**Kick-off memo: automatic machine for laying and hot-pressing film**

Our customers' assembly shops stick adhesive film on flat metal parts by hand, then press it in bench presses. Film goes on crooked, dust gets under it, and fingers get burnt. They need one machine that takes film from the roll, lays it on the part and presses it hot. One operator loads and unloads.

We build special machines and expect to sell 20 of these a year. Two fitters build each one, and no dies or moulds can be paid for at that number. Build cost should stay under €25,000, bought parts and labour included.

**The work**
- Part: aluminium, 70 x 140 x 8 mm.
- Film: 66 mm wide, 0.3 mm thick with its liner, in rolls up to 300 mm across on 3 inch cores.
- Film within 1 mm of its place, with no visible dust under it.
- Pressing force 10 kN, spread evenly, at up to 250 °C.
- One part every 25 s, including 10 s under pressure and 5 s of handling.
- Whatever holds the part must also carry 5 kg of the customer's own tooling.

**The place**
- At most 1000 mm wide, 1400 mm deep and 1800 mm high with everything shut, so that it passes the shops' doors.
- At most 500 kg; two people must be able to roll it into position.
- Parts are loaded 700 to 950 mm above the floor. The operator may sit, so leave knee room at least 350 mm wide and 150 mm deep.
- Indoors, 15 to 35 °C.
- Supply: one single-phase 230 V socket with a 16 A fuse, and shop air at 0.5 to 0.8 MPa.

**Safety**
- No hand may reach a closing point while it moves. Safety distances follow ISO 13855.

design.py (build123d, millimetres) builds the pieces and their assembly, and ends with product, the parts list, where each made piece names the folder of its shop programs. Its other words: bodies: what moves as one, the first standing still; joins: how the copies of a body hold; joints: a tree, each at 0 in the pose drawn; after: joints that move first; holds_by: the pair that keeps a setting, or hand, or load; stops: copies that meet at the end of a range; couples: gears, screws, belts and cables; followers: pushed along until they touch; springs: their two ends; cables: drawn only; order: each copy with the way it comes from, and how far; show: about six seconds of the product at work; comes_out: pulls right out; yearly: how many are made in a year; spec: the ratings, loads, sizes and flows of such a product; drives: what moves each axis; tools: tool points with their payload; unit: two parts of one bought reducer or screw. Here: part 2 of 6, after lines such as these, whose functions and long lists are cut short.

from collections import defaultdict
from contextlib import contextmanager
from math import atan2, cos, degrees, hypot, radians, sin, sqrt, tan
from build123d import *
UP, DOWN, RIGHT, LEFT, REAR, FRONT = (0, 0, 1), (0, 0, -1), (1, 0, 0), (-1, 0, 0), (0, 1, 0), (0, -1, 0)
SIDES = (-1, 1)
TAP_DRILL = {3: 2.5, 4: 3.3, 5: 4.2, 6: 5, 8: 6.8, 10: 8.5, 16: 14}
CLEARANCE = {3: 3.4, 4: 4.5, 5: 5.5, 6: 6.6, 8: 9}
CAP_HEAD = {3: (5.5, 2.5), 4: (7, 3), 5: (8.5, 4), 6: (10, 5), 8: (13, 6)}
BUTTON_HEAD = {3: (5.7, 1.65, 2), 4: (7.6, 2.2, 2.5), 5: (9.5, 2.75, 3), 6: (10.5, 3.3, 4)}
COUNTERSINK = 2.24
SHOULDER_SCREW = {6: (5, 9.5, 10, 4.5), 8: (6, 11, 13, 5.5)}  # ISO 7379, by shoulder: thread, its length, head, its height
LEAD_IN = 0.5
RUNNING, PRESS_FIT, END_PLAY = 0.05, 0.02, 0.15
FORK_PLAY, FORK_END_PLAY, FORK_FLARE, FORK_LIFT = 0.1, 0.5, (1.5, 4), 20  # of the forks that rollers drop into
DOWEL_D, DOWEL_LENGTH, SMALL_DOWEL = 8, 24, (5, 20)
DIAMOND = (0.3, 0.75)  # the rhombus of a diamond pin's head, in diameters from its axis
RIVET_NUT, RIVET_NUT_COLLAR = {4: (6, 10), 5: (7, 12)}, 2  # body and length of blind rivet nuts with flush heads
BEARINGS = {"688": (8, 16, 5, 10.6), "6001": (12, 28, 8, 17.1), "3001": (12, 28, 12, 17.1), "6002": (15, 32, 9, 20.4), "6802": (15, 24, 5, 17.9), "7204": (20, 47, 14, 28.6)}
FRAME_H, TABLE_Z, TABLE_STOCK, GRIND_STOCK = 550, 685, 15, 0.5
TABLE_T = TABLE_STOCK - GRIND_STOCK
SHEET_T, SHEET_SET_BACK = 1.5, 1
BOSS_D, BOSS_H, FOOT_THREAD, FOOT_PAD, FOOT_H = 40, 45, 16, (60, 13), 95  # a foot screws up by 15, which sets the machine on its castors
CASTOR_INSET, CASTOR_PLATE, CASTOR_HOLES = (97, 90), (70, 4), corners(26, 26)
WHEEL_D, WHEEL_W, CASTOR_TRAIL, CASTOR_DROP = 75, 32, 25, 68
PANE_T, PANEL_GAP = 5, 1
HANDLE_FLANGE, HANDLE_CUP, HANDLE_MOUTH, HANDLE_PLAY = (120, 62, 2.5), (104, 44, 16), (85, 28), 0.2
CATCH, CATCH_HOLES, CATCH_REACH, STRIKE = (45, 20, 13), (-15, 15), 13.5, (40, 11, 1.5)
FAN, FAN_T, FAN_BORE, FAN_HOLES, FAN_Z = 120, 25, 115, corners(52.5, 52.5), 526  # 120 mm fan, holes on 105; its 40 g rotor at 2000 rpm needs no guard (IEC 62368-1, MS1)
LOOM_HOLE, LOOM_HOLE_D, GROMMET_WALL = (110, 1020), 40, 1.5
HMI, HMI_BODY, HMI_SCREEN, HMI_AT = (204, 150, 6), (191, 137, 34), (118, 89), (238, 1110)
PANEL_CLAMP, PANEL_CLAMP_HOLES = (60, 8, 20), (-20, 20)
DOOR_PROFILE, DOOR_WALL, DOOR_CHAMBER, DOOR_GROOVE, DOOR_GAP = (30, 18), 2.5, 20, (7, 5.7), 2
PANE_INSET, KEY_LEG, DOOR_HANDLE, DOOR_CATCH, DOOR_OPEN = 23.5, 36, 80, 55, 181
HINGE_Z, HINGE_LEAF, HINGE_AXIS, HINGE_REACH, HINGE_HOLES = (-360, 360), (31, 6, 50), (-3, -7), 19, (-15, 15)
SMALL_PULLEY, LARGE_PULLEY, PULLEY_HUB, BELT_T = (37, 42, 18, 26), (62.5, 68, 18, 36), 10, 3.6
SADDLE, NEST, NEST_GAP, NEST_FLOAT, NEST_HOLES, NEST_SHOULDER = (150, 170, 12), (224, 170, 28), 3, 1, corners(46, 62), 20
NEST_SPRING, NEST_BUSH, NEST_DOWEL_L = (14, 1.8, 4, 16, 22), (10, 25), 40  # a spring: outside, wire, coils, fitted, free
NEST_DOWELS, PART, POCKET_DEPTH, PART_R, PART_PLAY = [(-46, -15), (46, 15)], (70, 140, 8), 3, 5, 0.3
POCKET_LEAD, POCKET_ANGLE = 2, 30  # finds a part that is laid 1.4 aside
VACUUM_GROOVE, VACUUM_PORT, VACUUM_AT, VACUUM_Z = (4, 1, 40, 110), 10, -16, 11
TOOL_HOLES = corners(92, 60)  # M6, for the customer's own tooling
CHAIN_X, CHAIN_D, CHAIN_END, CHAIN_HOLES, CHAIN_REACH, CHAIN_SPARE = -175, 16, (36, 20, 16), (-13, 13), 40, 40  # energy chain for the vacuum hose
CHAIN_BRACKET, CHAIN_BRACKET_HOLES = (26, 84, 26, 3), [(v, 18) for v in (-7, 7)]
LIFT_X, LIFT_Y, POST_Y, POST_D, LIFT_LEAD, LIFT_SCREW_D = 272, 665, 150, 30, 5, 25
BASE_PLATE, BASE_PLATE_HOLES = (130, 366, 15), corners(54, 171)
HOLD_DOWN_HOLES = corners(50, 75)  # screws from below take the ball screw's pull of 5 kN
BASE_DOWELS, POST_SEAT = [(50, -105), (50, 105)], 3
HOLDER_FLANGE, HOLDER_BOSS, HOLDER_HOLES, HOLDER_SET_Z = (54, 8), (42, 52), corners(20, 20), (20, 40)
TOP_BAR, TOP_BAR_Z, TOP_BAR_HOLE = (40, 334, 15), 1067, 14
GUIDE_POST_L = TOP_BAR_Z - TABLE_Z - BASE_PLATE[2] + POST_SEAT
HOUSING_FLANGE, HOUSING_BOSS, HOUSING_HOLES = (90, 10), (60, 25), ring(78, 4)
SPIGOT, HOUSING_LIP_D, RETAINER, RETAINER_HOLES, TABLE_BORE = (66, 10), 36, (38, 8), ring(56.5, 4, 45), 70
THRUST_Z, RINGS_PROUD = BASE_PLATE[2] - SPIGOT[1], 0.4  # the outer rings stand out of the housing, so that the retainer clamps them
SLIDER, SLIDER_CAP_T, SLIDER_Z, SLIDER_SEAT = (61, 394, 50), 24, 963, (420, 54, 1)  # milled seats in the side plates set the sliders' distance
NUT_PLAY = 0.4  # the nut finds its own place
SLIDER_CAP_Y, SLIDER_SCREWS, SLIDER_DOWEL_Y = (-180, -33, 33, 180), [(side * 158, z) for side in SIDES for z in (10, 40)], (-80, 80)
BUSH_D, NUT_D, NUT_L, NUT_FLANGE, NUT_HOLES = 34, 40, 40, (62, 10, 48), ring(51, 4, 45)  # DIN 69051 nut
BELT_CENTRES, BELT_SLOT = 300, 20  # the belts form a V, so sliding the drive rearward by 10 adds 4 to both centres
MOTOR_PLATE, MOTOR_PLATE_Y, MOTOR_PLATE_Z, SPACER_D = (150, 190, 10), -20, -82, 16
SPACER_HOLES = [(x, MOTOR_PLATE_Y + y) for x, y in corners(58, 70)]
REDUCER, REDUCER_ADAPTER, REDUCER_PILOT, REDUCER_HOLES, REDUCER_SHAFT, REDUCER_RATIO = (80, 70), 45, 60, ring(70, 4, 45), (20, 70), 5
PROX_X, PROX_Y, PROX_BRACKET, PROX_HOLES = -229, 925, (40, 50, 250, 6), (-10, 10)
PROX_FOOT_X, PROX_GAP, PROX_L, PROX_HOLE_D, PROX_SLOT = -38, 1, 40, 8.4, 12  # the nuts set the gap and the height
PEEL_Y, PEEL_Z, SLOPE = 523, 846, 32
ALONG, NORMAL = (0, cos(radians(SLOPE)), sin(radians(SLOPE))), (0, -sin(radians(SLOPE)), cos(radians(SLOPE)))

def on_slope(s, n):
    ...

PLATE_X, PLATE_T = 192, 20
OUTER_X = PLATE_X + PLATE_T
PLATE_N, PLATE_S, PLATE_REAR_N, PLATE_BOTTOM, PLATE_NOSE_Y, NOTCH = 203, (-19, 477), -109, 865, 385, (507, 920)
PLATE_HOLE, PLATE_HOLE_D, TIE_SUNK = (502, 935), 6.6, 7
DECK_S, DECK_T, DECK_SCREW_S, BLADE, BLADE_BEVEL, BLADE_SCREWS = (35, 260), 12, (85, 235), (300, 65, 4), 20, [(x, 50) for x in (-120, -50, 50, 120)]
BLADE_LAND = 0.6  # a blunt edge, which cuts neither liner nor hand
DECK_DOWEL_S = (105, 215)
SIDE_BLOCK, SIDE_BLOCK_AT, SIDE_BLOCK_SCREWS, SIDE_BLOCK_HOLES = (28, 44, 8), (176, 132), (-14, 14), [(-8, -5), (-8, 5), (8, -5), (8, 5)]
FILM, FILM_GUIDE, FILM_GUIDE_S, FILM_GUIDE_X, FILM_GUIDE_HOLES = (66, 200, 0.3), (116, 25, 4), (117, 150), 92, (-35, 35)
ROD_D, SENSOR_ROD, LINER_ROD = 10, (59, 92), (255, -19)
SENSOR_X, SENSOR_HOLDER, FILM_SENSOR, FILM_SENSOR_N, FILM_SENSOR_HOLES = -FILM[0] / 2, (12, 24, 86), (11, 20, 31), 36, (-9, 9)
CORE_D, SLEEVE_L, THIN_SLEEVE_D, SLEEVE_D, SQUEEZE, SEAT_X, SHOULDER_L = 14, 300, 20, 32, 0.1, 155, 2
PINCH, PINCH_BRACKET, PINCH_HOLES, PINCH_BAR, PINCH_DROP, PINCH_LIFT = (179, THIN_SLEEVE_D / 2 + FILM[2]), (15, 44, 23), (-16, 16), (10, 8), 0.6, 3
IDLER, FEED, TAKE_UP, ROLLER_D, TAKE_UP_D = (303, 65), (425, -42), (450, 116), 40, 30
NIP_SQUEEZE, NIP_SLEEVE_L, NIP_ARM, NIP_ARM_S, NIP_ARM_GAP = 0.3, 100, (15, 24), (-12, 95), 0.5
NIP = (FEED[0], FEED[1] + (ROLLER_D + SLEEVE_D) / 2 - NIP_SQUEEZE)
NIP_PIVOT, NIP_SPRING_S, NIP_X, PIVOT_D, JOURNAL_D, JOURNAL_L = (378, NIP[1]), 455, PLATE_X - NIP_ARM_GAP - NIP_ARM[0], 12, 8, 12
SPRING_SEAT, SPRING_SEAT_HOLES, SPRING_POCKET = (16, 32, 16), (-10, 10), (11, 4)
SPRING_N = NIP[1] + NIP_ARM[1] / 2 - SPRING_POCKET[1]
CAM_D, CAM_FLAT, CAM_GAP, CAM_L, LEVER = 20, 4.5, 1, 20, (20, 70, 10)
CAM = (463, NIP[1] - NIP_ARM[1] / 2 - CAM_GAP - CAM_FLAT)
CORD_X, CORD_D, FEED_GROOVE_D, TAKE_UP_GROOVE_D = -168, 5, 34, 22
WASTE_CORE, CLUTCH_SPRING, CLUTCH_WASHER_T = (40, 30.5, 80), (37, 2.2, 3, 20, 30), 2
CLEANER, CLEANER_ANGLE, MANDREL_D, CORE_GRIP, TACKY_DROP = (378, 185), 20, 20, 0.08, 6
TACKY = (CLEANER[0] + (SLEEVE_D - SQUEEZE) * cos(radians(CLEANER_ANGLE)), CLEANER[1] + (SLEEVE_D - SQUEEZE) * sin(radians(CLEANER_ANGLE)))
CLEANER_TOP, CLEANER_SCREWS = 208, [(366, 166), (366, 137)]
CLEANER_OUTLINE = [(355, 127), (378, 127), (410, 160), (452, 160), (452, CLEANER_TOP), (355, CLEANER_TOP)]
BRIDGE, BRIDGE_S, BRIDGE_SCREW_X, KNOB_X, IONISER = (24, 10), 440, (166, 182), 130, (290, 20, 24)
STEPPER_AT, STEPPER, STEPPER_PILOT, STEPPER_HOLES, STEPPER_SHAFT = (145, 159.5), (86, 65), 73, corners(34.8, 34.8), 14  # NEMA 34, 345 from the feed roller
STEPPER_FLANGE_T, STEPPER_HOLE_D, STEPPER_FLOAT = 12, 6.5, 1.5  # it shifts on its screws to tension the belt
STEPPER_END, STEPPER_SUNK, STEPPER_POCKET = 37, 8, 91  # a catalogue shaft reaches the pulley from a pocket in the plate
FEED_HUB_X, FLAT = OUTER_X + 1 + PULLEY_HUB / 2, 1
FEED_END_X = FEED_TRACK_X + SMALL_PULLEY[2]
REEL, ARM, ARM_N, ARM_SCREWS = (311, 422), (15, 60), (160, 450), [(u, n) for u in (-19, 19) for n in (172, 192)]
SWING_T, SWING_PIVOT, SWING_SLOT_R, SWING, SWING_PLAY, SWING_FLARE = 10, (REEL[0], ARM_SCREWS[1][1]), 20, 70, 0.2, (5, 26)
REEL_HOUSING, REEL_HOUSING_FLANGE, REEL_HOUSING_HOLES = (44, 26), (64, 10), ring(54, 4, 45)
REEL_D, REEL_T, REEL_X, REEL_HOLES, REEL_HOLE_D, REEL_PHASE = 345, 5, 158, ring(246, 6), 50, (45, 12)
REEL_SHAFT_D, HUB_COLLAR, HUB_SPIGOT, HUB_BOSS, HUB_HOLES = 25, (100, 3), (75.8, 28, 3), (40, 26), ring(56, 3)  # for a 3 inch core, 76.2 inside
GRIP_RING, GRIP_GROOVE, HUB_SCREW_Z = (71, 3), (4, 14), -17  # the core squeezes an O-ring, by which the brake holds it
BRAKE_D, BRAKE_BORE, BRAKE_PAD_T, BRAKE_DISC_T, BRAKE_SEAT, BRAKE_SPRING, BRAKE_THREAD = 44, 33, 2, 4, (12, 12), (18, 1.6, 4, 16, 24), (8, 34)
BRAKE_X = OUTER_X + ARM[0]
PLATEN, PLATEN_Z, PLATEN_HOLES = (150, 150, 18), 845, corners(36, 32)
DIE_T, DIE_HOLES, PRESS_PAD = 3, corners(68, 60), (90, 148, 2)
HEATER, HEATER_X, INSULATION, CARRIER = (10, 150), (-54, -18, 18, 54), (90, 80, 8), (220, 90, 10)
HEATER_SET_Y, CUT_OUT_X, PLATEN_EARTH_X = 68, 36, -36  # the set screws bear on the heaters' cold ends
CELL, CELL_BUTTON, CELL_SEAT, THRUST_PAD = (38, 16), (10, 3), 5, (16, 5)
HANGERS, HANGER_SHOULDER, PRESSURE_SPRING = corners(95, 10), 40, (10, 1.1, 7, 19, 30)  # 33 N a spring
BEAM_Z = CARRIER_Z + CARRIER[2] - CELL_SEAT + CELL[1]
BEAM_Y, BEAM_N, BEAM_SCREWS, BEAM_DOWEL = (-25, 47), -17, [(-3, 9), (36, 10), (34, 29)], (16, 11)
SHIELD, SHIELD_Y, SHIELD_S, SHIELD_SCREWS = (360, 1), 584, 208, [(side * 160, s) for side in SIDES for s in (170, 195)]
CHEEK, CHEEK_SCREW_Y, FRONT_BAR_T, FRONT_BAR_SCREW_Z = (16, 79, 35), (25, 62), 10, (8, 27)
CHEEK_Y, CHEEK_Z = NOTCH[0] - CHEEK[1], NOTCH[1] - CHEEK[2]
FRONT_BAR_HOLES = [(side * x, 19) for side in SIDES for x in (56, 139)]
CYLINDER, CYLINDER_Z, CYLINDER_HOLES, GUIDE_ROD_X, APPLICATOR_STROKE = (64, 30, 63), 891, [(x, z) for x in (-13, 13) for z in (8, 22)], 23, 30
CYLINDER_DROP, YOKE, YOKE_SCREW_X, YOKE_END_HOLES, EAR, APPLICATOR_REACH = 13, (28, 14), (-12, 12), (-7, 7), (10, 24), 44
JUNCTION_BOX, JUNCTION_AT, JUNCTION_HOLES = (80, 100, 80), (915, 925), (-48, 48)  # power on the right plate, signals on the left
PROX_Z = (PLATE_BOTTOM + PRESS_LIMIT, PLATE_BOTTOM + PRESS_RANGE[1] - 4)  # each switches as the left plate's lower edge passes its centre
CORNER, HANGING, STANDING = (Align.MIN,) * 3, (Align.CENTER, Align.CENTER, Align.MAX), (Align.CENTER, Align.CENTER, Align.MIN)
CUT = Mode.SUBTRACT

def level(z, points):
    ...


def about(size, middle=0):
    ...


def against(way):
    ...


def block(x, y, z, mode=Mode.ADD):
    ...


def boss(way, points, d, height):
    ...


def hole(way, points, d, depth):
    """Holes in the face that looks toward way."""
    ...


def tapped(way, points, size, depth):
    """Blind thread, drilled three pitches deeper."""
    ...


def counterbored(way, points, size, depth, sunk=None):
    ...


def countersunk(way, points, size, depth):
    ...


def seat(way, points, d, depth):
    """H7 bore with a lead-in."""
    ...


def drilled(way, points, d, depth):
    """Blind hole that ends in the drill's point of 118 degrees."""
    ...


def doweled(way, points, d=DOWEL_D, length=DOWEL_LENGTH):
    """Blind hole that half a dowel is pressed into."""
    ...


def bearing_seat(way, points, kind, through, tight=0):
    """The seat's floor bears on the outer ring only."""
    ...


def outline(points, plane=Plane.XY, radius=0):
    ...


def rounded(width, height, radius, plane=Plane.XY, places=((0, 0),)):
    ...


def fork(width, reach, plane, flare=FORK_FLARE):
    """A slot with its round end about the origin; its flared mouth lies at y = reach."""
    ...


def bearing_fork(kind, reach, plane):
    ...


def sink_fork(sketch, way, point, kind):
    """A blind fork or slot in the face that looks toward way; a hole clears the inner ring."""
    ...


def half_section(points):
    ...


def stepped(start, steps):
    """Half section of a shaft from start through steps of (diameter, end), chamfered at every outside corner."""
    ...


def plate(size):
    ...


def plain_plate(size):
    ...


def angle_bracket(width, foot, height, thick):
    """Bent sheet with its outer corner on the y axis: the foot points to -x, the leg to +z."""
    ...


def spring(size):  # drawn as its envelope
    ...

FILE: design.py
def make_nest():
    """The lower platen: vacuum holds the part in its pocket."""
    top, floor = NEST[2], NEST[2] - POCKET_DEPTH
    width, depth, across, along = VACUUM_GROOVE
    pocket = PART[0] + 2 * PART_PLAY, PART[1] + 2 * PART_PLAY, PART_R + 2 * PART_PLAY
    with BuildPart() as piece:
        extrude(rounded(*NEST[:2], 5), amount=top)
        extrude(rounded(*pocket, Plane.XY.offset(floor)), amount=POCKET_DEPTH, mode=CUT)
        extrude(rounded(*pocket, Plane.XY.offset(top - POCKET_LEAD)), amount=POCKET_LEAD, taper=-POCKET_ANGLE, mode=CUT)
        with BuildSketch(Plane.XY.offset(floor)):
            SlotOverall(across, width)
            SlotOverall(along, width, rotation=90)
        extrude(amount=-depth, mode=CUT)
        hole(LEFT, [(-NEST[0] / 2, 0, VACUUM_Z)], VACUUM_PORT, 12)
        drilled(LEFT, [(-NEST[0] / 2, 0, VACUUM_Z)], TAP_DRILL[VACUUM_PORT], NEST[0] / 2 + VACUUM_AT + 3)
        hole(UP, [(VACUUM_AT, 0, floor)], 3.4, floor - VACUUM_Z)
        counterbored(UP, level(top, NEST_HOLES), 6, top, sunk=top + NEST_GAP - NEST_SHOULDER)
        hole(DOWN, level(0, NEST_HOLES), NEST_SPRING[0] + 1, NEST_SPRING[3] - NEST_GAP)
        seat(DOWN, level(0, NEST_DOWELS), NEST_BUSH[0] - PRESS_FIT, top)
        tapped(LEFT, [(-NEST[0] / 2, CHAIN_REACH + v, z) for v, z in CHAIN_BRACKET_HOLES], 4, 10)
        tapped(UP, level(top, TOOL_HOLES), 6, 12)
    return piece.part


def make_nest_spring():
    return spring(NEST_SPRING)


# ======== Press
def make_base_plate():
    top = BASE_PLATE[2]
    with BuildPart() as piece:
        plate(BASE_PLATE)
        counterbored(UP, level(top, BASE_PLATE_HOLES), 8, top)
        hole(UP, level(top, HOUSING_HOLES + [(u, side * POST_Y + v) for side in SIDES for u, v in HOLDER_HOLES]), 6, top)
        hole(UP, level(top, HOLD_DOWN_HOLES), 8, top)
        counterbored(DOWN, [(0, side * POST_Y, 0) for side in SIDES], 8, top)  # holds the posts down when the head meets the top bar
        seat(UP, [(0, side * POST_Y, top) for side in SIDES], POST_D, POST_SEAT)
        seat(DOWN, level(0, BASE_DOWELS), DOWEL_D, top)
        seat(UP, [(0, 0, top)], SPIGOT[0], top)
    return piece.part


def make_post_holder():
    width, thick = HOLDER_FLANGE
    with BuildPart() as piece:
        plate((width, width, thick))
        chamfer(piece.edges().filter_by(Axis.Z), 4)
        boss(UP, [(0, 0, 0)], *HOLDER_BOSS)
        seat(UP, [(0, 0, HOLDER_BOSS[1])], POST_D, HOLDER_BOSS[1])
        hole(DOWN, level(0, HOLDER_HOLES), CLEARANCE[6], thick)
        hole(RIGHT, [(HOLDER_BOSS[0] / 2, 0, z) for z in HOLDER_SET_Z], 6, HOLDER_BOSS[0] / 2)
    return piece.part


def make_guide_post():
    with BuildPart() as piece:
        revolve(stepped(0, [(POST_D, GUIDE_POST_L)]), Axis.Z)
        tapped(UP, [(0, 0, GUIDE_POST_L)], 8, 20)
        tapped(DOWN, [(0, 0, 0)], 8, 20)
    return piece.part


def make_top_bar():
    top = TOP_BAR[2]
    with BuildPart() as piece:
        plate(TOP_BAR)
        chamfer(piece.edges().filter_by(Axis.Z), 5)
        counterbored(UP, [(0, side * POST_Y, top) for side in SIDES], 8, top)
        bearing_seat(DOWN, [(0, 0, 0)], "6001", BEARINGS["6001"][2] + 2, PRESS_FIT)
        hole(UP, [(0, 0, top)], TOP_BAR_HOLE, top)
    return piece.part


def make_bearing_housing():
    """z = 0 is the flange's seat; the screw's pull bears on the lip."""
    (_, outside, width, _), end = BEARINGS["7204"], RINGS_PROUD - SPIGOT[1]
    with BuildPart() as piece:
        revolve(stepped(end, [(SPIGOT[0] - RUNNING, 0), HOUSING_FLANGE, HOUSING_BOSS]), Axis.Z)
        seat(DOWN, [(0, 0, end)], outside, 2 * width - RINGS_PROUD)
        seat(UP, [(0, 0, HOUSING_BOSS[1])], HOUSING_LIP_D, HOUSING_BOSS[1])
        hole(DOWN, level(0, HOUSING_HOLES), CLEARANCE[6], HOUSING_FLANGE[1])
        tapped(DOWN, level(end, RETAINER_HOLES), 4, 10)
    return piece.part


def make_retainer():
    with BuildPart() as piece:
        Cylinder(SPIGOT[0] / 2 - LEAD_IN, RETAINER[1], align=STANDING)
        hole(DOWN, [(0, 0, 0)], *RETAINER)
        hole(DOWN, level(0, RETAINER_HOLES), CLEARANCE[4], RETAINER[1])
    return piece.part


def slider_half(reach):
    """The halves close face to face, so that their bores stay round."""
    block((0, reach), about(SLIDER[1]), (0, SLIDER[2]))
    hole(DOWN, [(0, side * POST_Y, 0) for side in SIDES], BUSH_D, SLIDER[2])
    seat(DOWN, [(0, 0, 0)], NUT_D + NUT_PLAY, SLIDER[2])
    tapped(DOWN, [(x, y, 0) for x, y in NUT_HOLES if x * reach > 0], 6, 13)


def make_slider_block():
    with BuildPart() as piece:
        slider_half(-SLIDER[0])
        tapped(RIGHT, [(0, y, SLIDER[2] / 2) for y in SLIDER_CAP_Y], 8, 18)
        tapped(LEFT, [(-SLIDER[0], y, z) for y, z in SLIDER_SCREWS], 8, 22)
        doweled(LEFT, [(-SLIDER[0], y, SLIDER[2] / 2) for y in SLIDER_DOWEL_Y])
    return piece.part


def make_slider_cap():
    with BuildPart() as piece:
        slider_half(SLIDER_CAP_T)
        counterbored(RIGHT, [(SLIDER_CAP_T, y, SLIDER[2] / 2) for y in SLIDER_CAP_Y], 8, SLIDER_CAP_T)
    return piece.part


def make_motor_plate():  # slides in its slots to tension both belts
    top = MOTOR_PLATE[2]
    with BuildPart() as piece:
        with BuildSketch():
            with Locations((0, MOTOR_PLATE_Y)):
                RectangleRounded(*MOTOR_PLATE[:2], 8)
            with Locations(*SPACER_HOLES):
                SlotCenterToCenter(BELT_SLOT, CLEARANCE[8], rotation=90, mode=CUT)
        extrude(amount=top)
        seat(DOWN, [(0, 0, 0)], REDUCER_PILOT, 4)
        hole(DOWN, [(0, 0, 0)], REDUCER_SHAFT[0] + 10, top)
        hole(UP, level(top, REDUCER_HOLES), CLEARANCE[6], top)
    return piece.part


SPACER_L = -TABLE_T - MOTOR_PLATE_Z


def make_spacer():
    with BuildPart() as piece:
        revolve(stepped(0, [(SPACER_D, SPACER_L)]), Axis.Z)
        hole(DOWN, [(0, 0, 0)], CLEARANCE[8], SPACER_L)
    return piece.part


def make_switch_bracket():
    thick = PROX_BRACKET[3]
    with BuildPart() as piece:
        angle_bracket(*PROX_BRACKET)
        hole(DOWN, [(PROX_FOOT_X, v, 0) for v in PROX_HOLES], CLEARANCE[6], thick)
        with BuildSketch(Plane.YZ):
            with Locations(*((0, z - TABLE_Z) for z in PROX_Z)):
                SlotCenterToCenter(PROX_SLOT, PROX_HOLE_D, rotation=90)
        extrude(amount=-thick, mode=CUT)
    return piece.part


# ======== Head
BEAM_END_SCREWS = [(LIFT_Y + y, BEAM_Z + z) for y, z in BEAM_SCREWS]
BEAM_END_DOWEL = (LIFT_Y + BEAM_DOWEL[0], BEAM_Z + BEAM_DOWEL[1])
TIE_SCREWS = [on_slope(s, -DECK_T / 2) for s in DECK_SCREW_S] + [on_slope(*SENSOR_ROD), on_slope(*LINER_ROD)]
STEPPER_SCREWS = [on_slope(STEPPER_AT[0] + u, STEPPER_AT[1] + v) for u, v in STEPPER_HOLES]
SPRING_SEAT_N = SPRING_N + PRESSURE_SPRING[3] - SPRING_POCKET[1]
SPRING_SEAT_SCREWS = [on_slope(NIP_SPRING_S + u, SPRING_SEAT_N + SPRING_SEAT[2] / 2) for u in SPRING_SEAT_HOLES]


def on(x, points):
    """Points on a side plate, whose origin is the peel edge."""
    return [(x, y - PEEL_Y, z - PEEL_Z) for y, z in points]


def take_up_fork():
    return bearing_fork("6001", PLATE_S[1] - TAKE_UP[0], Plane(on(0, [on_slope(*TAKE_UP)])[0], against(NORMAL), RIGHT))


def slider_seat(side):
    return rounded(*SLIDER_SEAT[:2], 11, Plane(on(side * PLATE_T, [(LIFT_Y, SLIDER_Z + SLIDER[2] / 2)])[0], REAR, RIGHT))


def stepper_pocket():
    """Runs out at the plate's upper edge."""
    return rounded(STEPPER_POCKET, STEPPER_POCKET + 10, 6, Plane(on(0, [on_slope(*STEPPER_AT)])[0], ALONG, RIGHT), [(0, 5)])


def side_plate(side):
    """Its inner face is x = 0, the peel edge is its origin."""
    out, inward, face = (side, 0, 0), (-side, 0, 0), side * PLATE_T
    rear = on_slope(PLATE_S[1], PLATE_REAR_N)
    edge = [(PLATE_NOSE_Y, NOTCH[1]), on_slope(PLATE_S[0], PLATE_N), on_slope(PLATE_S[1], PLATE_N), rear, (rear[0], PLATE_BOTTOM), (NOTCH[0], PLATE_BOTTOM), NOTCH]
    with BuildPart() as piece:
        extrude(outline([p[1:] for p in on(0, edge)], Plane.YZ), amount=PLATE_T, dir=out)
        extrude(slider_seat(side), amount=SLIDER_SEAT[2], dir=inward, mode=CUT)
        sink_fork(take_up_fork(), inward, on(0, [on_slope(*TAKE_UP)])[0], "6001")
        hole(inward, on(0, [NOTCH]), 12, PLATE_T)  # clears the cheek's corner
        hole(inward, on(0, [PLATE_HOLE]), PLATE_HOLE_D, PLATE_T)
        bearing_seat(inward, on(0, [on_slope(*p) for p in (IDLER, FEED)]), "6001", PLATE_T)
        seat(inward, on(0, [on_slope(*p) for p in (NIP_PIVOT, CAM)]), JOURNAL_D, PLATE_T)
        counterbored(inward, on(0, [(LIFT_Y + y, SLIDER_Z + z) for y, z in SLIDER_SCREWS]), 8, PLATE_T)
        seat(inward, on(0, [BEAM_END_DOWEL]), DOWEL_D, PLATE_T)
        seat(inward, on(0, [on_slope(s, -DECK_T / 2) for s in DECK_DOWEL_S]), SMALL_DOWEL[0], PLATE_T)
        seat(out, on(face - side * SLIDER_SEAT[2], [(LIFT_Y + y, SLIDER_Z + SLIDER[2] / 2) for y in SLIDER_DOWEL_Y]), DOWEL_D, PLATE_T)
        counterbored(out, on(face, BEAM_END_SCREWS), 8, PLATE_T)
        counterbored(out, on(face, TIE_SCREWS + SPRING_SEAT_SCREWS), 5, PLATE_T, TIE_SUNK)
        counterbored(out, on(face, [on_slope(*p) for p in CLEANER_SCREWS]), 6, PLATE_T)
        tapped(DOWN, on(side * CHEEK[0] / 2, [(CHEEK_Y + y, NOTCH[1]) for y in CHEEK_SCREW_Y]), 5, 12)
        tapped(inward, on(0, [(JUNCTION_AT[0], JUNCTION_AT[1] + v) for v in JUNCTION_HOLES]), 4, 10)
        if side > 0:
            tapped(out, on(face, [on_slope(REEL[0] + u, n) for u, n in ARM_SCREWS]), 6, 14)
            extrude(stepper_pocket(), amount=STEPPER_SUNK, dir=out, mode=CUT)
            hole(inward, on(STEPPER_SUNK, [on_slope(*STEPPER_AT)]), STEPPER_PILOT + STEPPER_FLOAT, 3)
            hole(inward, on(0, [on_slope(*STEPPER_AT)]), STEPPER_SHAFT + 5, PLATE_T)
            hole(inward, on(0, STEPPER_SCREWS), 5, PLATE_T)
        else:
            tapped(out, on(face, [on_slope(*SWING_PIVOT)]), SHOULDER_SCREW[8][0], 14)
            hole(out, on(face, [on_slope(SWING_PIVOT[0], SWING_PIVOT[1] - SWING_SLOT_R)]), 8, PLATE_T)
    return piece.part


def make_left_plate():
    return side_plate(-1)


def make_right_plate():
    return side_plate(1)


GUIDE_SCREWS = [(side * FILM_GUIDE_X + u, s) for side in SIDES for s in FILM_GUIDE_S for u in FILM_GUIDE_HOLES]
PINCH_SCREWS = [(side * (SEAT_X + PINCH_BRACKET[0] / 2), PINCH[0] + u) for side in SIDES for u in PINCH_HOLES]
SIDE_BLOCK_POINTS = [(side * SIDE_BLOCK_AT[0], SIDE_BLOCK_AT[1] + v) for side in SIDES for v in SIDE_BLOCK_SCREWS]


def make_deck():
    with BuildPart() as piece:
        block(about(2 * PLATE_X), DECK_S, (-DECK_T, 0))
        block(about(2 * PLATE_X), (DECK_S[0], BLADE[1]), (-BLADE[2], 0), CUT)
        hole(DOWN, level(-DECK_T, BLADE_SCREWS + GUIDE_SCREWS + PINCH_SCREWS + SIDE_BLOCK_POINTS), 4, DECK_T)
        for side in SIDES:
            tapped((side, 0, 0), [(side * PLATE_X, s, -DECK_T / 2) for s in DECK_SCREW_S], 5, 13)
            doweled((side, 0, 0), [(side * PLATE_X, s, -DECK_T / 2) for s in DECK_DOWEL_S], *SMALL_DOWEL)
    return piece.part


def make_side_block():
    top = SIDE_BLOCK[2]
    with BuildPart() as piece:
        plate(SIDE_BLOCK)
        counterbored(UP, [(0, v, top) for v in SIDE_BLOCK_SCREWS], 4, top)
        hole(UP, level(top, SIDE_BLOCK_HOLES), CLEARANCE[3], top)
    return piece.part


def make_peel_blade():
    """The liner turns back round its bevelled edge; the stiffer film runs straight on."""
    width, length, thick = BLADE
    bevel = (thick - BLADE_LAND) / tan(radians(BLADE_BEVEL))
    with BuildPart() as piece:
        extrude(outline([(0, 0), (0, -BLADE_LAND), (bevel, -thick), (length, -thick), (length, 0)], Plane.YZ), amount=width / 2, both=True)
        countersunk(UP, level(0, BLADE_SCREWS), 4, thick)
    return piece.part


def make_film_guide():
    with BuildPart() as piece:
        with BuildSketch():
            RectangleRounded(*FILM_GUIDE[:2], 2)
            with Locations(*((u, 0) for u in FILM_GUIDE_HOLES)):
                SlotCenterToCenter(12, CLEARANCE[4], mode=CUT)
        extrude(amount=FILM_GUIDE[2])
    return piece.part


def make_tie_rod():
    with BuildPart() as piece:
        revolve(stepped(-PLATE_X, [(ROD_D, PLATE_X)]), Axis.Z)
        for side in SIDES:
            tapped((0, 0, side), [(0, 0, side * PLATE_X)], 5, 13)
    return piece.part


def make_sensor_holder():
    """Hangs on the rod, which runs along x through its origin."""
    thick, width, length = SENSOR_HOLDER
    with BuildPart() as piece:
        block((-thick, 0), about(width), (width / 2 - length, width / 2))
        seat(RIGHT, [(0, 0, 0)], ROD_D, thick)
        hole(UP, [(-thick / 2, 0, width / 2)], 5, width / 2)
        hole(RIGHT, [(0, 0, FILM_SENSOR_N - SENSOR_ROD[1] + v) for v in FILM_SENSOR_HOLES], 3, thick)
    return piece.part


def roller_steps(d, seat_x, kind, end=None):
    """A body between two shoulders and two journals; end lengthens the upper journal."""
    bore, _, width, shoulder = BEARINGS[kind]
    collar, body = int(shoulder), seat_x - SHOULDER_L
    return -seat_x - width, [(bore, -seat_x), (collar, -body), (d, body), (collar, seat_x), (bore, end or seat_x + width)]


def plain_roller(d, seat_x, kind):
    with BuildPart() as piece:
        revolve(stepped(*roller_steps(d, seat_x, kind)), Axis.Z)
    return piece.part


def make_roller_core():
    return plain_roller(CORE_D, SEAT_X, "688")


def make_nip_core():
    return plain_roller(CORE_D, NIP_X, "688")


def make_mandrel():  # the adhesive roll slides off over a bearing
    return plain_roller(MANDREL_D, SEAT_X, "688")


def nip_arm(side):
    """Its origin lies on the pivot, in the face that takes the bearing."""
    (thick, height), (start, end) = NIP_ARM, NIP_ARM_S
    with BuildPart() as piece:
        extrude(rounded(end - start, height, 3, Plane.YZ, [((start + end) / 2, 0)]), amount=thick, dir=(side, 0, 0))
        seat((-side, 0, 0), [(0, 0, 0)], PIVOT_D, thick)
        bearing_seat((-side, 0, 0), [(0, NIP[0] - NIP_PIVOT[0], 0)], "688", thick)
        hole(UP, [(side * thick / 2, 0, height / 2)], 5, height / 2)
        hole(UP, [(side * thick / 2, NIP_SPRING_S - NIP_PIVOT[0], height / 2)], *SPRING_POCKET)
    return piece.part


def make_left_nip_arm():
    return nip_arm(-1)


def make_right_nip_arm():
    return nip_arm(1)


def make_spring_seat():
    thick, _, height = SPRING_SEAT
    with BuildPart() as piece:
        plate(SPRING_SEAT)
        hole(DOWN, [(0, 0, 0)], *SPRING_POCKET)
        hole(RIGHT, [(thick / 2, u, height / 2) for u in SPRING_SEAT_HOLES], 5, thick)
    return piece.part


def journal_shaft(d, left):
    """Turns in reamed holes of the side plates; left: where its left journal ends."""
    shoulder = PLATE_X - END_PLAY
    revolve(stepped(-left, [(JOURNAL_D - RUNNING, -shoulder), (d, shoulder), (JOURNAL_D - RUNNING, PLATE_X + JOURNAL_L)]), Axis.Z)


def make_pivot_shaft():
    with BuildPart() as piece:
        journal_shaft(PIVOT_D, PLATE_X + JOURNAL_L)
    return piece.part


LEVER_X = (-OUTER_X - 1 - LEVER[2], -OUTER_X - 1)


def make_cam_shaft():  # shut, its flats lie under the arms; open, the arms rest on its round
    with BuildPart() as piece:
        journal_shaft(CAM_D, -LEVER_X[0])
        for side in SIDES:
            block((CAM_FLAT, CAM_D), about(CAM_D), (side * (PLATE_X - CAM_L), side * PLATE_X), CUT)
        flat(JOURNAL_D, LEVER_X)
    return piece.part


def make_release_lever():
    width, length, thick = LEVER
    with BuildPart() as piece:
        extrude(rounded(width, length, 6, places=[(0, (width - length) / 2)]), amount=thick)
        seat(UP, [(0, 0, thick)], JOURNAL_D, thick)
        hole(RIGHT, [(width / 2, 0, thick / 2)], 5, width / 2)
    return piece.part


def make_idler():
    return plain_roller(ROLLER_D, PLATE_X, "6001")


def cord_groove(root, outside):
    with BuildSketch(Plane.XZ) as sketch:
        with Locations(((root + CORD_D) / 2, CORD_X)):
            Circle(CORD_D / 2)
            Rectangle(outside - root, CORD_D, align=(Align.MIN, Align.CENTER))
    return sketch.sketch


def flat(d, span):
    block((d / 2 - FLAT, d), about(d), span, CUT)


def make_feed_roller():
    with BuildPart() as piece:
        revolve(stepped(*roller_steps(ROLLER_D, PLATE_X, "6001", FEED_END_X)), Axis.Z)
        revolve(cord_groove(FEED_GROOVE_D, ROLLER_D), Axis.Z, mode=CUT)
        flat(BEARINGS["6001"][0], (FEED_HUB_X - PULLEY_HUB / 2, FEED_END_X))
    return piece.part


def make_take_up():  # lifts out of its forks; with one collar off, the waste roll slides over the right bearing
    with BuildPart() as piece:
        revolve(stepped(*roller_steps(TAKE_UP_D, PLATE_X, "6001")), Axis.Z)
        revolve(cord_groove(TAKE_UP_GROOVE_D, TAKE_UP_D), Axis.Z, mode=CUT)
    return piece.part


def make_clutch_spring():  # presses with 19 N
    return spring(CLUTCH_SPRING)


def make_clutch_washer():
    return washer(BRAKE_D, WASTE_CORE[1], CLUTCH_WASHER_T)


SLEEVE_BORE = CORE_D + 0.1


def sleeve(d, length=SLEEVE_L):  # ground to size on its core after gluing
    with BuildPart() as piece:
        with BuildSketch():
            Circle(d / 2)
            Circle(SLEEVE_BORE / 2, mode=CUT)
        extrude(amount=length / 2, both=True)
    return piece.part


def make_thin_sleeve():
    return sleeve(THIN_SLEEVE_D)


def make_sleeve():
    return sleeve(SLEEVE_D)


def make_nip_sleeve():  # little wider than the liner, so that the core's bow leaves the grip on it
    return sleeve(SLEEVE_D, NIP_SLEEVE_L)


def pinch_slot():
    with BuildSketch(Plane.YZ) as sketch:
        with Locations((0, PINCH[1] + (PINCH_LIFT - PINCH_DROP) / 2)):
            SlotOverall(BEARINGS["688"][1] + PINCH_LIFT + PINCH_DROP, BEARINGS["688"][1] + FORK_PLAY, rotation=90)
    return sketch.sketch


def make_pinch_bracket():
    thick, length, height = PINCH_BRACKET
    with BuildPart() as piece:
        block((0, thick), about(length), (0, height))
        sink_fork(pinch_slot(), LEFT, (0, 0, PINCH[1]), "688")
        hole(UP, [(thick / 2, u, height) for u in PINCH_HOLES], CLEARANCE[4], height)
    return piece.part


def make_pinch_bar():
    width, height = PINCH_BAR
    with BuildPart() as piece:
        plate((2 * (SEAT_X + PINCH_BRACKET[0]), width, height))
        hole(UP, [(side * (SEAT_X + PINCH_BRACKET[0] / 2), 0, height) for side in SIDES], CLEARANCE[4], height)
    return piece.part


def cleaner_forks():
    """The yellow roller's is deeper, so that it follows the white roll as that is peeled."""
    return [bearing_fork("688", CLEANER_TOP - n, Plane.YZ.shift_origin((0, s - CLEANER[0], n - CLEANER[1]))) for s, n in (CLEANER, (TACKY[0], TACKY[1] - TACKY_DROP))]


def cleaner_bracket(side):
    """Its origin lies on the cleaning roller's axis, in the face that takes the bearings."""
    def at(x, points):
        return [(x, s - CLEANER[0], n - CLEANER[1]) for s, n in points]
    thick = PLATE_X - SEAT_X
    with BuildPart() as piece:
        extrude(outline([p[1:] for p in at(0, CLEANER_OUTLINE)], Plane.YZ, radius=8), amount=thick, dir=(side, 0, 0))
        for sketch, point in zip(cleaner_forks(), at(0, [CLEANER, TACKY])):
            sink_fork(sketch, (-side, 0, 0), point, "688")
        tapped((side, 0, 0), at(side * thick, CLEANER_SCREWS), 6, 15)
        tapped(UP, [p for x in BRIDGE_SCREW_X for p in at(side * (x - SEAT_X), [(BRIDGE_S, CLEANER_TOP)])], 5, 14)
    return piece.part


def make_left_cleaner_bracket():
    return cleaner_bracket(-1)


def make_right_cleaner_bracket():
    return cleaner_bracket(1)

def make_bridge():
    width, top = BRIDGE
    with BuildPart() as piece:
        plate((2 * (PLATE_X - PANEL_GAP), width, top))
        counterbored(UP, [(side * x, 0, top) for side in SIDES for x in BRIDGE_SCREW_X], 5, top)
        hole(UP, [(side * KNOB_X, 0, top) for side in SIDES], CLEARANCE[6], top)
    return piece.part


def make_reel_arm():
    """The reel's axis is its origin."""
    thick, width = ARM
    with BuildPart() as piece:
        block((0, thick), about(width), [n - REEL[1] for n in ARM_N])
        seat(LEFT, [(0, 0, 0)], REEL_HOUSING[0], thick)
        hole(LEFT, [(0, u, v) for u, v in REEL_HOUSING_HOLES], CLEARANCE[5], thick)
        counterbored(RIGHT, [(thick, u, n - REEL[1]) for u, n in ARM_SCREWS], 6, thick)
    return piece.part


def make_swing_arm():
    """The pivot is its origin; the fork takes up the shaft's sag as it closes."""
    width, reach = ARM[1], REEL[1] - SWING_PIVOT[1]
    with BuildPart() as piece:
        block((-SWING_T, 0), about(width), [n - SWING_PIVOT[1] for n in ARM_N])
        extrude(fork(BEARINGS["6802"][1] + 2 * SWING_PLAY, width / 2, Plane((0, 0, reach), DOWN, RIGHT), SWING_FLARE), amount=SWING_T, dir=LEFT, mode=CUT)
        with BuildSketch(Plane.YZ):
            with BuildLine() as path:
                CenterArc((0, 0), SWING_SLOT_R, -90 - SWING, SWING)
            SlotArc(path.edge(), 8 + SWING_PLAY)
        extrude(amount=-SWING_T, mode=CUT)
        seat(LEFT, [(-SWING_T, 0, 0)], 8, SWING_T)
    return piece.part


def make_reel_housing():
    """z = 0 is the flange's seat on the arm; the brake pad bears on its upper end."""
    (d, reach), (flange, thick) = REEL_HOUSING, REEL_HOUSING_FLANGE
    with BuildPart() as piece:
        revolve(stepped(-reach, [(d, -thick), (flange, 0), (d - RUNNING, ARM[0])]), Axis.Z)
        for way, z in ((DOWN, -reach), (UP, ARM[0])):
            bearing_seat(way, [(0, 0, z)], "6002", reach)
        hole(UP, level(0, REEL_HOUSING_HOLES), 5, thick)
    return piece.part


BRAKE_THREAD_X = BRAKE_X + BRAKE_SEAT[1]
THREAD_RELIEF = (6.2, 3)
STEADY_X, REEL_BEARING_X = OUTER_X + (SWING_T - BEARINGS["6802"][2]) / 2, OUTER_X - REEL_HOUSING[1]


def make_reel_shaft():
    bore, _, width, shoulder = BEARINGS["6802"]
    with BuildPart() as piece:
        revolve(stepped(-STEADY_X - width, [(bore - PRESS_FIT, -STEADY_X), (int(shoulder), -OUTER_X), (REEL_SHAFT_D, REEL_BEARING_X - SHOULDER_L), (int(BEARINGS["6002"][3]), REEL_BEARING_X),
                                            (bore, BRAKE_X), (BRAKE_SEAT[0], BRAKE_THREAD_X), (BRAKE_THREAD[0], BRAKE_THREAD_X + BRAKE_THREAD[1])]), Axis.Z)
        relief = (THREAD_RELIEF[0] / 2, BRAKE_THREAD[0] / 2), (BRAKE_THREAD_X, BRAKE_THREAD_X + THREAD_RELIEF[1])
        revolve(half_section([(relief[0][i], relief[1][j]) for i, j in ((0, 0), (1, 0), (1, 1), (0, 1))]), Axis.Z, mode=CUT)
        flat(BRAKE_SEAT[0], (BRAKE_X, BRAKE_THREAD_X))
    return piece.part


def make_reel_flange():
    with BuildPart() as piece:
        Cylinder(REEL_D / 2, REEL_T, align=STANDING)
        hole(DOWN, level(0, REEL_HOLES), REEL_HOLE_D, REEL_T)
        hole(DOWN, [(0, 0, 0)], HUB_BOSS[0] + 0.5, REEL_T)
        hole(DOWN, level(0, HUB_HOLES), CLEARANCE[5], REEL_T)
    return piece.part


def make_reel_hub():
    """z = 0 is the flange's seat; the spigot goes into the roll's core."""
    (collar, step), (d, length, lead), (neck, reach) = HUB_COLLAR, HUB_SPIGOT, HUB_BOSS
    width, middle = GRIP_GROOVE
    with BuildPart() as piece:
        revolve(half_section([(0, -reach), (neck / 2 - LEAD_IN, -reach), (neck / 2, LEAD_IN - reach), (neck / 2, 0), (collar / 2, 0), (collar / 2, step), (d / 2, step),
                              (d / 2, length - lead), (d / 2 - lead, length), (0, length)]), Axis.Z)
        with BuildSketch(Plane.XZ):
            with Locations((GRIP_RING[0] / 2, middle)):
                Rectangle(GRIP_RING[1], width, align=(Align.MIN, Align.CENTER))
        revolve(axis=Axis.Z, mode=CUT)
        seat(UP, [(0, 0, length)], REEL_SHAFT_D + RUNNING, length + reach)
        hole(DOWN, level(0, HUB_HOLES), 5, length)
        hole(LEFT, [(-neck / 2, 0, HUB_SCREW_Z)], 6, neck / 2)
    return piece.part


def make_brake_disc():
    d = BRAKE_SEAT[0] + 0.3
    with BuildPart() as piece:
        Cylinder(BRAKE_D / 2, BRAKE_DISC_T, align=STANDING)
        with BuildSketch():
            Circle(d / 2)
            with Locations((d / 2 - FLAT, 0)):
                Rectangle(d, d, align=(Align.MIN, Align.CENTER), mode=CUT)
        extrude(amount=BRAKE_DISC_T, mode=CUT)
    return piece.part


def washer(outside, inside, thickness):
    with BuildPart() as piece:
        Cylinder(outside / 2, thickness, align=STANDING)
        Cylinder(inside / 2, thickness, align=STANDING, mode=CUT)
    return piece.part


def make_brake_pad():
    return washer(BRAKE_D, BRAKE_BORE, BRAKE_PAD_T)


def make_brake_spring():  # a coil of 3.8 N/mm that presses with 30 N
    return spring(BRAKE_SPRING)


def under_deck(y):
    """The height of the beam's sloping top."""
    return PEEL_Z + (y - PEEL_Y) * tan(radians(SLOPE)) + BEAM_N / cos(radians(SLOPE))


def make_press_beam():  # its top slopes with the deck
    section = [(y, 0) for y in BEAM_Y] + [(y, under_deck(LIFT_Y + y) - BEAM_Z) for y in reversed(BEAM_Y)]
    shield = [(x, *on_slope(s, BEAM_N)) for x, s in SHIELD_SCREWS]
    with BuildPart() as piece:
        extrude(outline(section, Plane.YZ), amount=PLATE_X, both=True)
        seat(DOWN, [(0, 0, 0)], THRUST_PAD[0] - PRESS_FIT, THRUST_PAD[1])
        tapped(DOWN, level(0, HANGERS), SHOULDER_SCREW[6][0], 11)
        tapped(NORMAL, [(x, y - LIFT_Y, z - BEAM_Z) for x, y, z in shield], 4, 8)
        for side in SIDES:
            tapped((side, 0, 0), [(side * PLATE_X, y, z) for y, z in BEAM_SCREWS], 8, 17)
            doweled((side, 0, 0), [(side * PLATE_X, *BEAM_DOWEL)])
    return piece.part


SHIELD_BEND_S = (SHIELD_Y - on_slope(0, BEAM_N)[0]) / ALONG[1]
SHIELD_LIP = under_deck(SHIELD_Y) - PLATEN_Z


def make_heat_shield():  # keeps the liner, and the hand that threads it, off the platen
    """Lies on z = 0, with y up the slope from the inner corner of its lip."""
    width, thick = SHIELD
    length, (down_y, down_z) = SHIELD_S - SHIELD_BEND_S, (-sin(radians(SLOPE)), -cos(radians(SLOPE)))
    lip = (SHIELD_LIP * down_y, SHIELD_LIP * down_z)
    outer_corner = (-thick * tan(radians(90 - SLOPE) / 2), thick)
    with BuildPart() as piece:
        with BuildSketch(Plane.YZ) as section:
            add(outline([(0, 0), lip, (lip[0] + thick * down_z, lip[1] - thick * down_y), outer_corner, (length, thick), (length, 0)][::-1]))
            for corner, radius in (((0, 0), thick), (outer_corner, 2 * thick)):
                fillet(section.vertices().sort_by_distance(corner)[0], radius)
        extrude(amount=width / 2, both=True)
        hole(DOWN, [(x, s - SHIELD_BEND_S, 0) for x, s in SHIELD_SCREWS], CLEARANCE[4], thick)
    return piece.part


def make_carrier():  # blackened, it sheds its heat and keeps the load cell cool enough
    top = CARRIER[2]
    with BuildPart() as piece:
        extrude(rounded(*CARRIER[:2], 6), amount=top)
        countersunk(UP, level(top, PLATEN_HOLES), 6, top)
        seat(UP, [(0, 0, top)], CELL[0] + RUNNING, CELL_SEAT)
        hole(UP, level(top, HANGERS), CLEARANCE[6], top)
    return piece.part


def make_pressure_spring():
    return spring(PRESSURE_SPRING)


def make_insulation():  # bought cut and drilled; no larger than its screws need, so that little heat passes
    with BuildPart() as piece:
        extrude(rounded(*INSULATION[:2], 6), amount=INSULATION[2])
        hole(DOWN, level(0, PLATEN_HOLES), CLEARANCE[6], INSULATION[2])
    return piece.part


def make_platen():
    width, depth, top = PLATEN
    with BuildPart() as piece:
        extrude(rounded(width, depth, 6), amount=top)
        hole(REAR, [(x, depth / 2, top / 2) for x in HEATER_X], HEATER[0], depth)
        hole(UP, [(x, HEATER_SET_Y, top) for x in HEATER_X], 4, top / 2)
        hole(UP, level(top, PLATEN_HOLES), 6, top)
        tapped(DOWN, level(0, DIE_HOLES), 4, 9)
        tapped(REAR, [(0, depth / 2, top / 2), (PLATEN_EARTH_X, depth / 2, top / 2)], 6, 12)
        tapped(REAR, [(CUT_OUT_X, depth / 2, top / 2)], 4, 8)
    return piece.part


def make_die_plate():  # steel, to grow as the platen does; changed with its pad when that is worn
    with BuildPart() as piece:
        extrude(rounded(*PLATEN[:2], 6), amount=DIE_T)
        countersunk(DOWN, level(0, DIE_HOLES), 4, DIE_T)
    return piece.part


def make_press_pad():  # bought cut to size; silicone evens out the pressure, and film doesn't stick to it
    with BuildPart() as piece:
        extrude(rounded(*PRESS_PAD[:2], 6), amount=PRESS_PAD[2])
    return piece.part


def cheek(side):
    """Its origin is its inner, lower front corner."""
    thick, length, height = CHEEK
    with BuildPart() as piece:
        block((0, side * thick), (0, length), (0, height))
        counterbored(DOWN, [(side * thick / 2, y, 0) for y in CHEEK_SCREW_Y], 5, height)
        hole((side, 0, 0), [(side * thick, FRONT_BAR_T / 2, z) for z in FRONT_BAR_SCREW_Z], CLEARANCE[5], thick)
    return piece.part


def make_left_cheek():
    return cheek(-1)


def make_right_cheek():
    return cheek(1)


def make_front_bar():
    with BuildPart() as piece:
        block(about(2 * PLATE_X), (0, FRONT_BAR_T), (0, CHEEK[2]))
        counterbored(FRONT, [(x, 0, CYLINDER_Z - CHEEK_Z + z) for x, z in CYLINDER_HOLES], 5, FRONT_BAR_T)
        hole(FRONT, [(x, 0, z) for x, z in FRONT_BAR_HOLES], CLEARANCE[8], FRONT_BAR_T)
        for side in SIDES:
            tapped((side, 0, 0), [(side * PLATE_X, FRONT_BAR_T / 2, z) for z in FRONT_BAR_SCREW_Z], 5, 12)
    return piece.part


def make_yoke():
    width, height = YOKE
    with BuildPart() as piece:
        Box(2 * SEAT_X, width, height)
        counterbored(DOWN, [(x, 0, -height / 2) for x in YOKE_SCREW_X], 5, height)
        for side in SIDES:
            tapped((side, 0, 0), [(side * SEAT_X, y, 0) for y in YOKE_END_HOLES], 5, 13)
    return piece.part


def make_ear():
    thick, height = EAR
    with BuildPart() as piece:
        start, end = -YOKE[0] / 2, APPLICATOR_REACH + height / 2
        extrude(rounded(end - start, height, 5, Plane.YZ, [((start + end) / 2, 0)]), amount=thick)
        bearing_seat(LEFT, [(0, APPLICATOR_REACH, 0)], "688", thick)
        hole(LEFT, [(0, y, 0) for y in YOKE_END_HOLES], CLEARANCE[5], thick)
    return piece.part


# ======== Standard parts
def socket(top, across, depth):
    with BuildSketch(Plane.XY.offset(top)) as sketch:
        RegularPolygon(across / 2, 6, major_radius=False)
    extrude(sketch.sketch, amount=-depth, mode=CUT)


def hexagon(across, span):
    with BuildSketch(Plane.XY.offset(span[0])) as sketch:
        RegularPolygon(across / 2, 6, major_radius=False)
    extrude(sketch.sketch, amount=span[1] - span[0])


def shank(size, length):
    return [(0, -length), (size / 2 - 0.4, -length), (size / 2, 0.4 - length)]


def make_cap_screw(size, length):
    head, key = CAP_HEAD[size]
    with BuildPart() as piece:
        revolve(half_section([*shank(size, length), (size / 2, 0), (head / 2, 0), (head / 2, 0.9 * size), (0.45 * head, size), (0, size)]), Axis.Z)
        socket(size, key, 0.55 * size)
    return piece.part


def make_button_screw(size, length):
    head, height, key = BUTTON_HEAD[size]
    with BuildPart() as piece:
        revolve(half_section([*shank(size, length), (size / 2, 0), (head / 2, 0), (head / 2, 0.15 * height), (0.42 * head, 0.55 * height), (0.24 * head, height), (0, height)]), Axis.Z)
        socket(height, key, 0.6 * height)
    return piece.part


def make_sunk_screw(size, length):
    rim = COUNTERSINK * size / 2
    with BuildPart() as piece:
        revolve(half_section([*shank(size, length), (size / 2, size / 2 - rim), (rim, 0), (0, 0)]), Axis.Z)
        socket(0, BUTTON_HEAD[size][2], 0.4 * size)
    return piece.part


def make_set_screw(size, length):
    with BuildPart() as piece:
        revolve(half_section([*shank(size, length), (size / 2, 0), (0, 0)]), Axis.Z)
        socket(0, size / 2, 0.39 * size)
    return piece.part


def make_nut(size, across, height):
    with BuildPart() as piece:
        hexagon(across, (0, height))
        hole(DOWN, [(0, 0, 0)], size, height)
    return piece.part


def make_rivet_nut(size):  # drawn without the bulge that setting throws up behind the wall
    r, length, thread_r = RIVET_NUT[size][0] / 2, RIVET_NUT[size][1], size / 2
    with BuildPart() as piece:
        revolve(half_section([(thread_r + 0.3, 0), (r + LEAD_IN, 0), (r, -LEAD_IN), (r, -length), (thread_r, -length), (thread_r, -RIVET_NUT_COLLAR),
                              (thread_r + 0.3, -RIVET_NUT_COLLAR)]), Axis.Z)
    return piece.part


def make_dowel(length, d=DOWEL_D):
    with BuildPart() as piece:
        revolve(stepped(0, [(d, length)]), Axis.Z)
    return piece.part


def make_diamond_pin(length, pressed, d=DOWEL_D):
    """The round shank stands on z = 0; the head is relieved toward x, and bears on two lands."""
    across, along = (d * share for share in DIAMOND)
    with BuildPart() as piece:
        revolve(stepped(0, [(d, pressed), (d - RUNNING, length)]), Axis.Z)
        with BuildSketch(Plane.XY.offset(pressed)):
            Circle(d)
            Polygon((across, 0), (0, along), (-across, 0), (0, -along), align=None, mode=CUT)
        extrude(amount=length - pressed, mode=CUT)
    return piece.part


def make_shoulder_screw(d, length):
    """The shoulder stands on z = 0."""
    (size, reach, head, height), r = SHOULDER_SCREW[d], (d - RUNNING) / 2
    with BuildPart() as piece:
        revolve(half_section([*shank(size, reach), (size / 2, 0), (r, 0), (r, length), (head / 2, length), (head / 2, length + height), (0, length + height)]), Axis.Z)
        socket(length + height, d / 2, 0.55 * height)
    return piece.part


def make_key(width, length):
    """DIN 6885 A, along z."""
    with BuildPart() as piece:
        with BuildSketch(Plane.YZ):
            SlotOverall(length, width, rotation=90)
        extrude(amount=width)
    return piece.part


def keyseat(d, key, z):
    with BuildSketch(Plane.YZ.offset(d / 2 - 0.6 * key[0])) as sketch:
        with Locations((0, z)):
            SlotOverall(key[1], key[0], rotation=90)
    extrude(sketch.sketch, amount=key[0], mode=CUT)


def bearing_ring(kind, outer):
    bore, outside, width, shoulder = BEARINGS[kind]
    return washer(outside, shoulder + 0.5, width) if outer else washer(shoulder, bore, width)


def make_knurled_nut():
    with BuildPart() as piece:
        revolve(stepped(0, [(16, 10.4), (32, 18.4)]), Axis.Z)
        hole(DOWN, [(0, 0, 0)], BRAKE_THREAD[0], 18.4)
    return piece.part


def thumb_screw(size, length, collar, head):
    with BuildPart() as piece:
        revolve(stepped(-length, [(size, 0), collar, head]), Axis.Z)
    return piece.part


def make_knob():
    return thumb_screw(6, 20, (14, 8), (28, 20))


def make_thumb_screw():
    return thumb_screw(6, 20, (10, 18), (20, 28))


def make_arm_knob():
    return thumb_screw(8, 25, (18, 14), (40, 26))


def make_grip_ring():
    bore, cord = GRIP_RING
    with BuildPart() as piece:
        Torus((bore + cord) / 2, cord / 2)
    return piece.part


# ======== Bought: cabinet and hood
def make_foot():
    d, height = FOOT_PAD
    with BuildPart() as piece:
        revolve(half_section([(0, 0), (d / 2, 0), (d / 2, height - 3), (d / 2 - 3, height), (14, height + 2), (13, height + 7), (FOOT_THREAD / 2, height + 9),
                              (FOOT_THREAD / 2, FOOT_H), (0, FOOT_H)]), Axis.Z)
    return piece.part


def make_castor_fork():
    size, thick = CASTOR_PLATE
    axle = (-CASTOR_TRAIL, -CASTOR_DROP)
    with BuildPart() as piece:
        extrude(rounded(size, size, 6), amount=-thick)
        hole(UP, level(0, CASTOR_HOLES), CLEARANCE[6], thick)
        boss(DOWN, [(0, 0, 0)], 50, 22)
        for side in SIDES:
            extrude(outline([(16, -18), (-16, -18), (axle[0] - 11, axle[1]), (axle[0] - 4, axle[1] - 11), (axle[0] + 10, axle[1] - 7)], Plane.YZ.offset(side * (WHEEL_W / 2 + LEAD_IN))),
                    amount=3, dir=(side, 0, 0))
        boss(RIGHT, [(-WHEEL_W / 2 - 4.5, *axle)], 10, WHEEL_W + 9)
    return piece.part


def make_castor_wheel():
    with BuildPart() as piece:
        Cylinder(WHEEL_D / 2, WHEEL_W)
        fillet(piece.edges().filter_by(GeomType.CIRCLE), 5)
        for side in SIDES:
            hole((0, 0, side), [(0, 0, side * WHEEL_W / 2)], 50, 5)
        Cylinder(11, WHEEL_W)
        Cylinder(5 + RUNNING, WHEEL_W, mode=CUT)
    return piece.part


def make_fan():  # frame and rotor in one
    hub = 46
    with BuildPart() as piece:
        extrude(rounded(FAN, FAN, 6), amount=FAN_T)
        hole(DOWN, [(0, 0, 0)], FAN_BORE, FAN_T)
        hole(DOWN, level(0, FAN_HOLES), CLEARANCE[4], FAN_T)
        boss(UP, [(0, 0, 2)], hub, FAN_T - 2)
        with Locations(*(Rot(0, 0, k * 360 / 7) * Pos(36, 0, 11) * Rot(40, 0, 0) for k in range(7))):
            Box(36, 28, 1.5)
        with Locations(*(Pos(0, 0, FAN_T - 2) * Rot(0, 0, angle) for angle in (20, 110))):
            Box(FAN_BORE + 2, 5, 4)
    return piece.part


def make_grommet(d):
    """Snaps into the table, whose top is z = 0; the cables are tied to its lower end."""
    r, bore = d / 2, d / 2 - GROMMET_WALL
    with BuildPart() as piece:
        revolve(half_section([(bore, 0), (bore + 0.7, 1), (r + 1.5, 1), (r + 1.5, 0), (r, 0), (r, -TABLE_T), (r + 0.6, -TABLE_T), (r - 0.5, -TABLE_T - 4), (bore, -TABLE_T - 4)]), Axis.Z)
    return piece.part


def make_handle():
    """Snaps into a window of a 5 mm pane, whose face is z = 0."""
    length, width, depth = HANDLE_CUP
    with BuildPart() as piece:
        extrude(rounded(*HANDLE_FLANGE[:2], 2), amount=HANDLE_FLANGE[2])
        extrude(rounded(length, width, 4), amount=-depth)
        for side in SIDES:
            edge = side * width / 2
            extrude(outline([(edge, -PANE_T), (edge + side * (HANDLE_PLAY + 0.5), -PANE_T), (edge, -PANE_T - 4)], Plane.YZ), amount=8, both=True)
        extrude(rounded(length - 3, width - 3, 3), amount=1.5 - depth, mode=CUT)
        extrude(rounded(*HANDLE_MOUTH, 3), amount=HANDLE_FLANGE[2], mode=CUT)
    return piece.part


def make_catch():
    """The magnet looks toward -y; the screws stand on y = 0."""
    length, depth, height = CATCH
    with BuildPart() as piece:
        block(about(length), (-CATCH_REACH, depth - CATCH_REACH), (0, height))
        counterbored(UP, [(u, 0, height) for u in CATCH_HOLES], 4, height)
    return piece.part


def hinge_leaf(side):
    """The pin is the z axis; the fixed leaf lies toward -x."""
    width, thick, height = HINGE_LEAF
    face = -HINGE_AXIS[1]
    with BuildPart() as piece:
        block((side * (thick + LEAD_IN), side * width), (face - thick, face), about(height))
        spans = [about(height / 2 - 0.2)] if side > 0 else [(-height / 2, -height / 4), (height / 4, height / 2)]
        for low, high in spans:
            boss(UP, [(0, 0, low)], 2 * thick, high - low)
            block((0, side * 2 * thick), (face - thick, thick - 1), (low, high))
        Cylinder(2.5 + RUNNING * (side > 0), height, mode=CUT if side > 0 else Mode.ADD)
        countersunk(FRONT, [(side * HINGE_REACH, face - thick, z) for z in HINGE_HOLES], 5, thick)
    return piece.part


def make_corner_key():
    with BuildPart() as piece:
        low, high, half = DOOR_WALL, DOOR_CHAMBER, DOOR_PROFILE[1] / 2 - DOOR_WALL
        extrude(outline([(low, low), (KEY_LEG, low), (KEY_LEG, high), (high, high), (high, KEY_LEG), (low, KEY_LEG)]), amount=half, both=True)
    return piece.part


def clamp_screws(side, out):
    return [(u, side * (HMI_BODY[1] / 2 + out), -SHEET_T - PANEL_CLAMP[2] / 2) for u in PANEL_CLAMP_HOLES]


def make_touch_panel():
    with BuildPart() as piece:
        extrude(rounded(*HMI[:2], 4), amount=HMI[2])
        chamfer(piece.edges().group_by(Axis.Z)[-1], 2)
        block(about(HMI_BODY[0]), about(HMI_BODY[1]), (-HMI_BODY[2], 0))
        block(about(HMI_SCREEN[0]), about(HMI_SCREEN[1]), (HMI[2] - 2, HMI[2]), CUT)
        for side in SIDES:
            hole((0, side, 0), clamp_screws(side, 0), 4, 10)
    return piece.part


def make_screen():
    return plain_plate((*HMI_SCREEN, 1.5))


def make_panel_clamp():
    with BuildPart() as piece:
        length, thick, height = PANEL_CLAMP
        block(about(length), (0, thick), (-height, 0))
        hole(FRONT, [(u, 0, -height / 2) for u in PANEL_CLAMP_HOLES], CLEARANCE[4], thick)
    return piece.part


def control(front):
    """A 22 mm panel control (IEC 60947-5-1); front lists its steps ahead of the panel."""
    with BuildPart() as piece:
        revolve(stepped(-42, [(20, -14), (22, 0), *front]), Axis.Z)
    return piece.part


def make_control():
    return control([(29, 9)])


def make_control_cap():
    with BuildPart() as piece:
        revolve(stepped(0, [(19, 3)]), Axis.Z)
    return piece.part


def make_stop_button():
    return control([(34, 8), (22, 18)])


def make_stop_mushroom():
    with BuildPart() as piece:
        Cylinder(20, 14, align=STANDING)
        fillet(piece.edges().group_by(Axis.Z)[-1], 8)
    return piece.part


def make_main_switch():
    return control([(48, 6), (34, 26)])
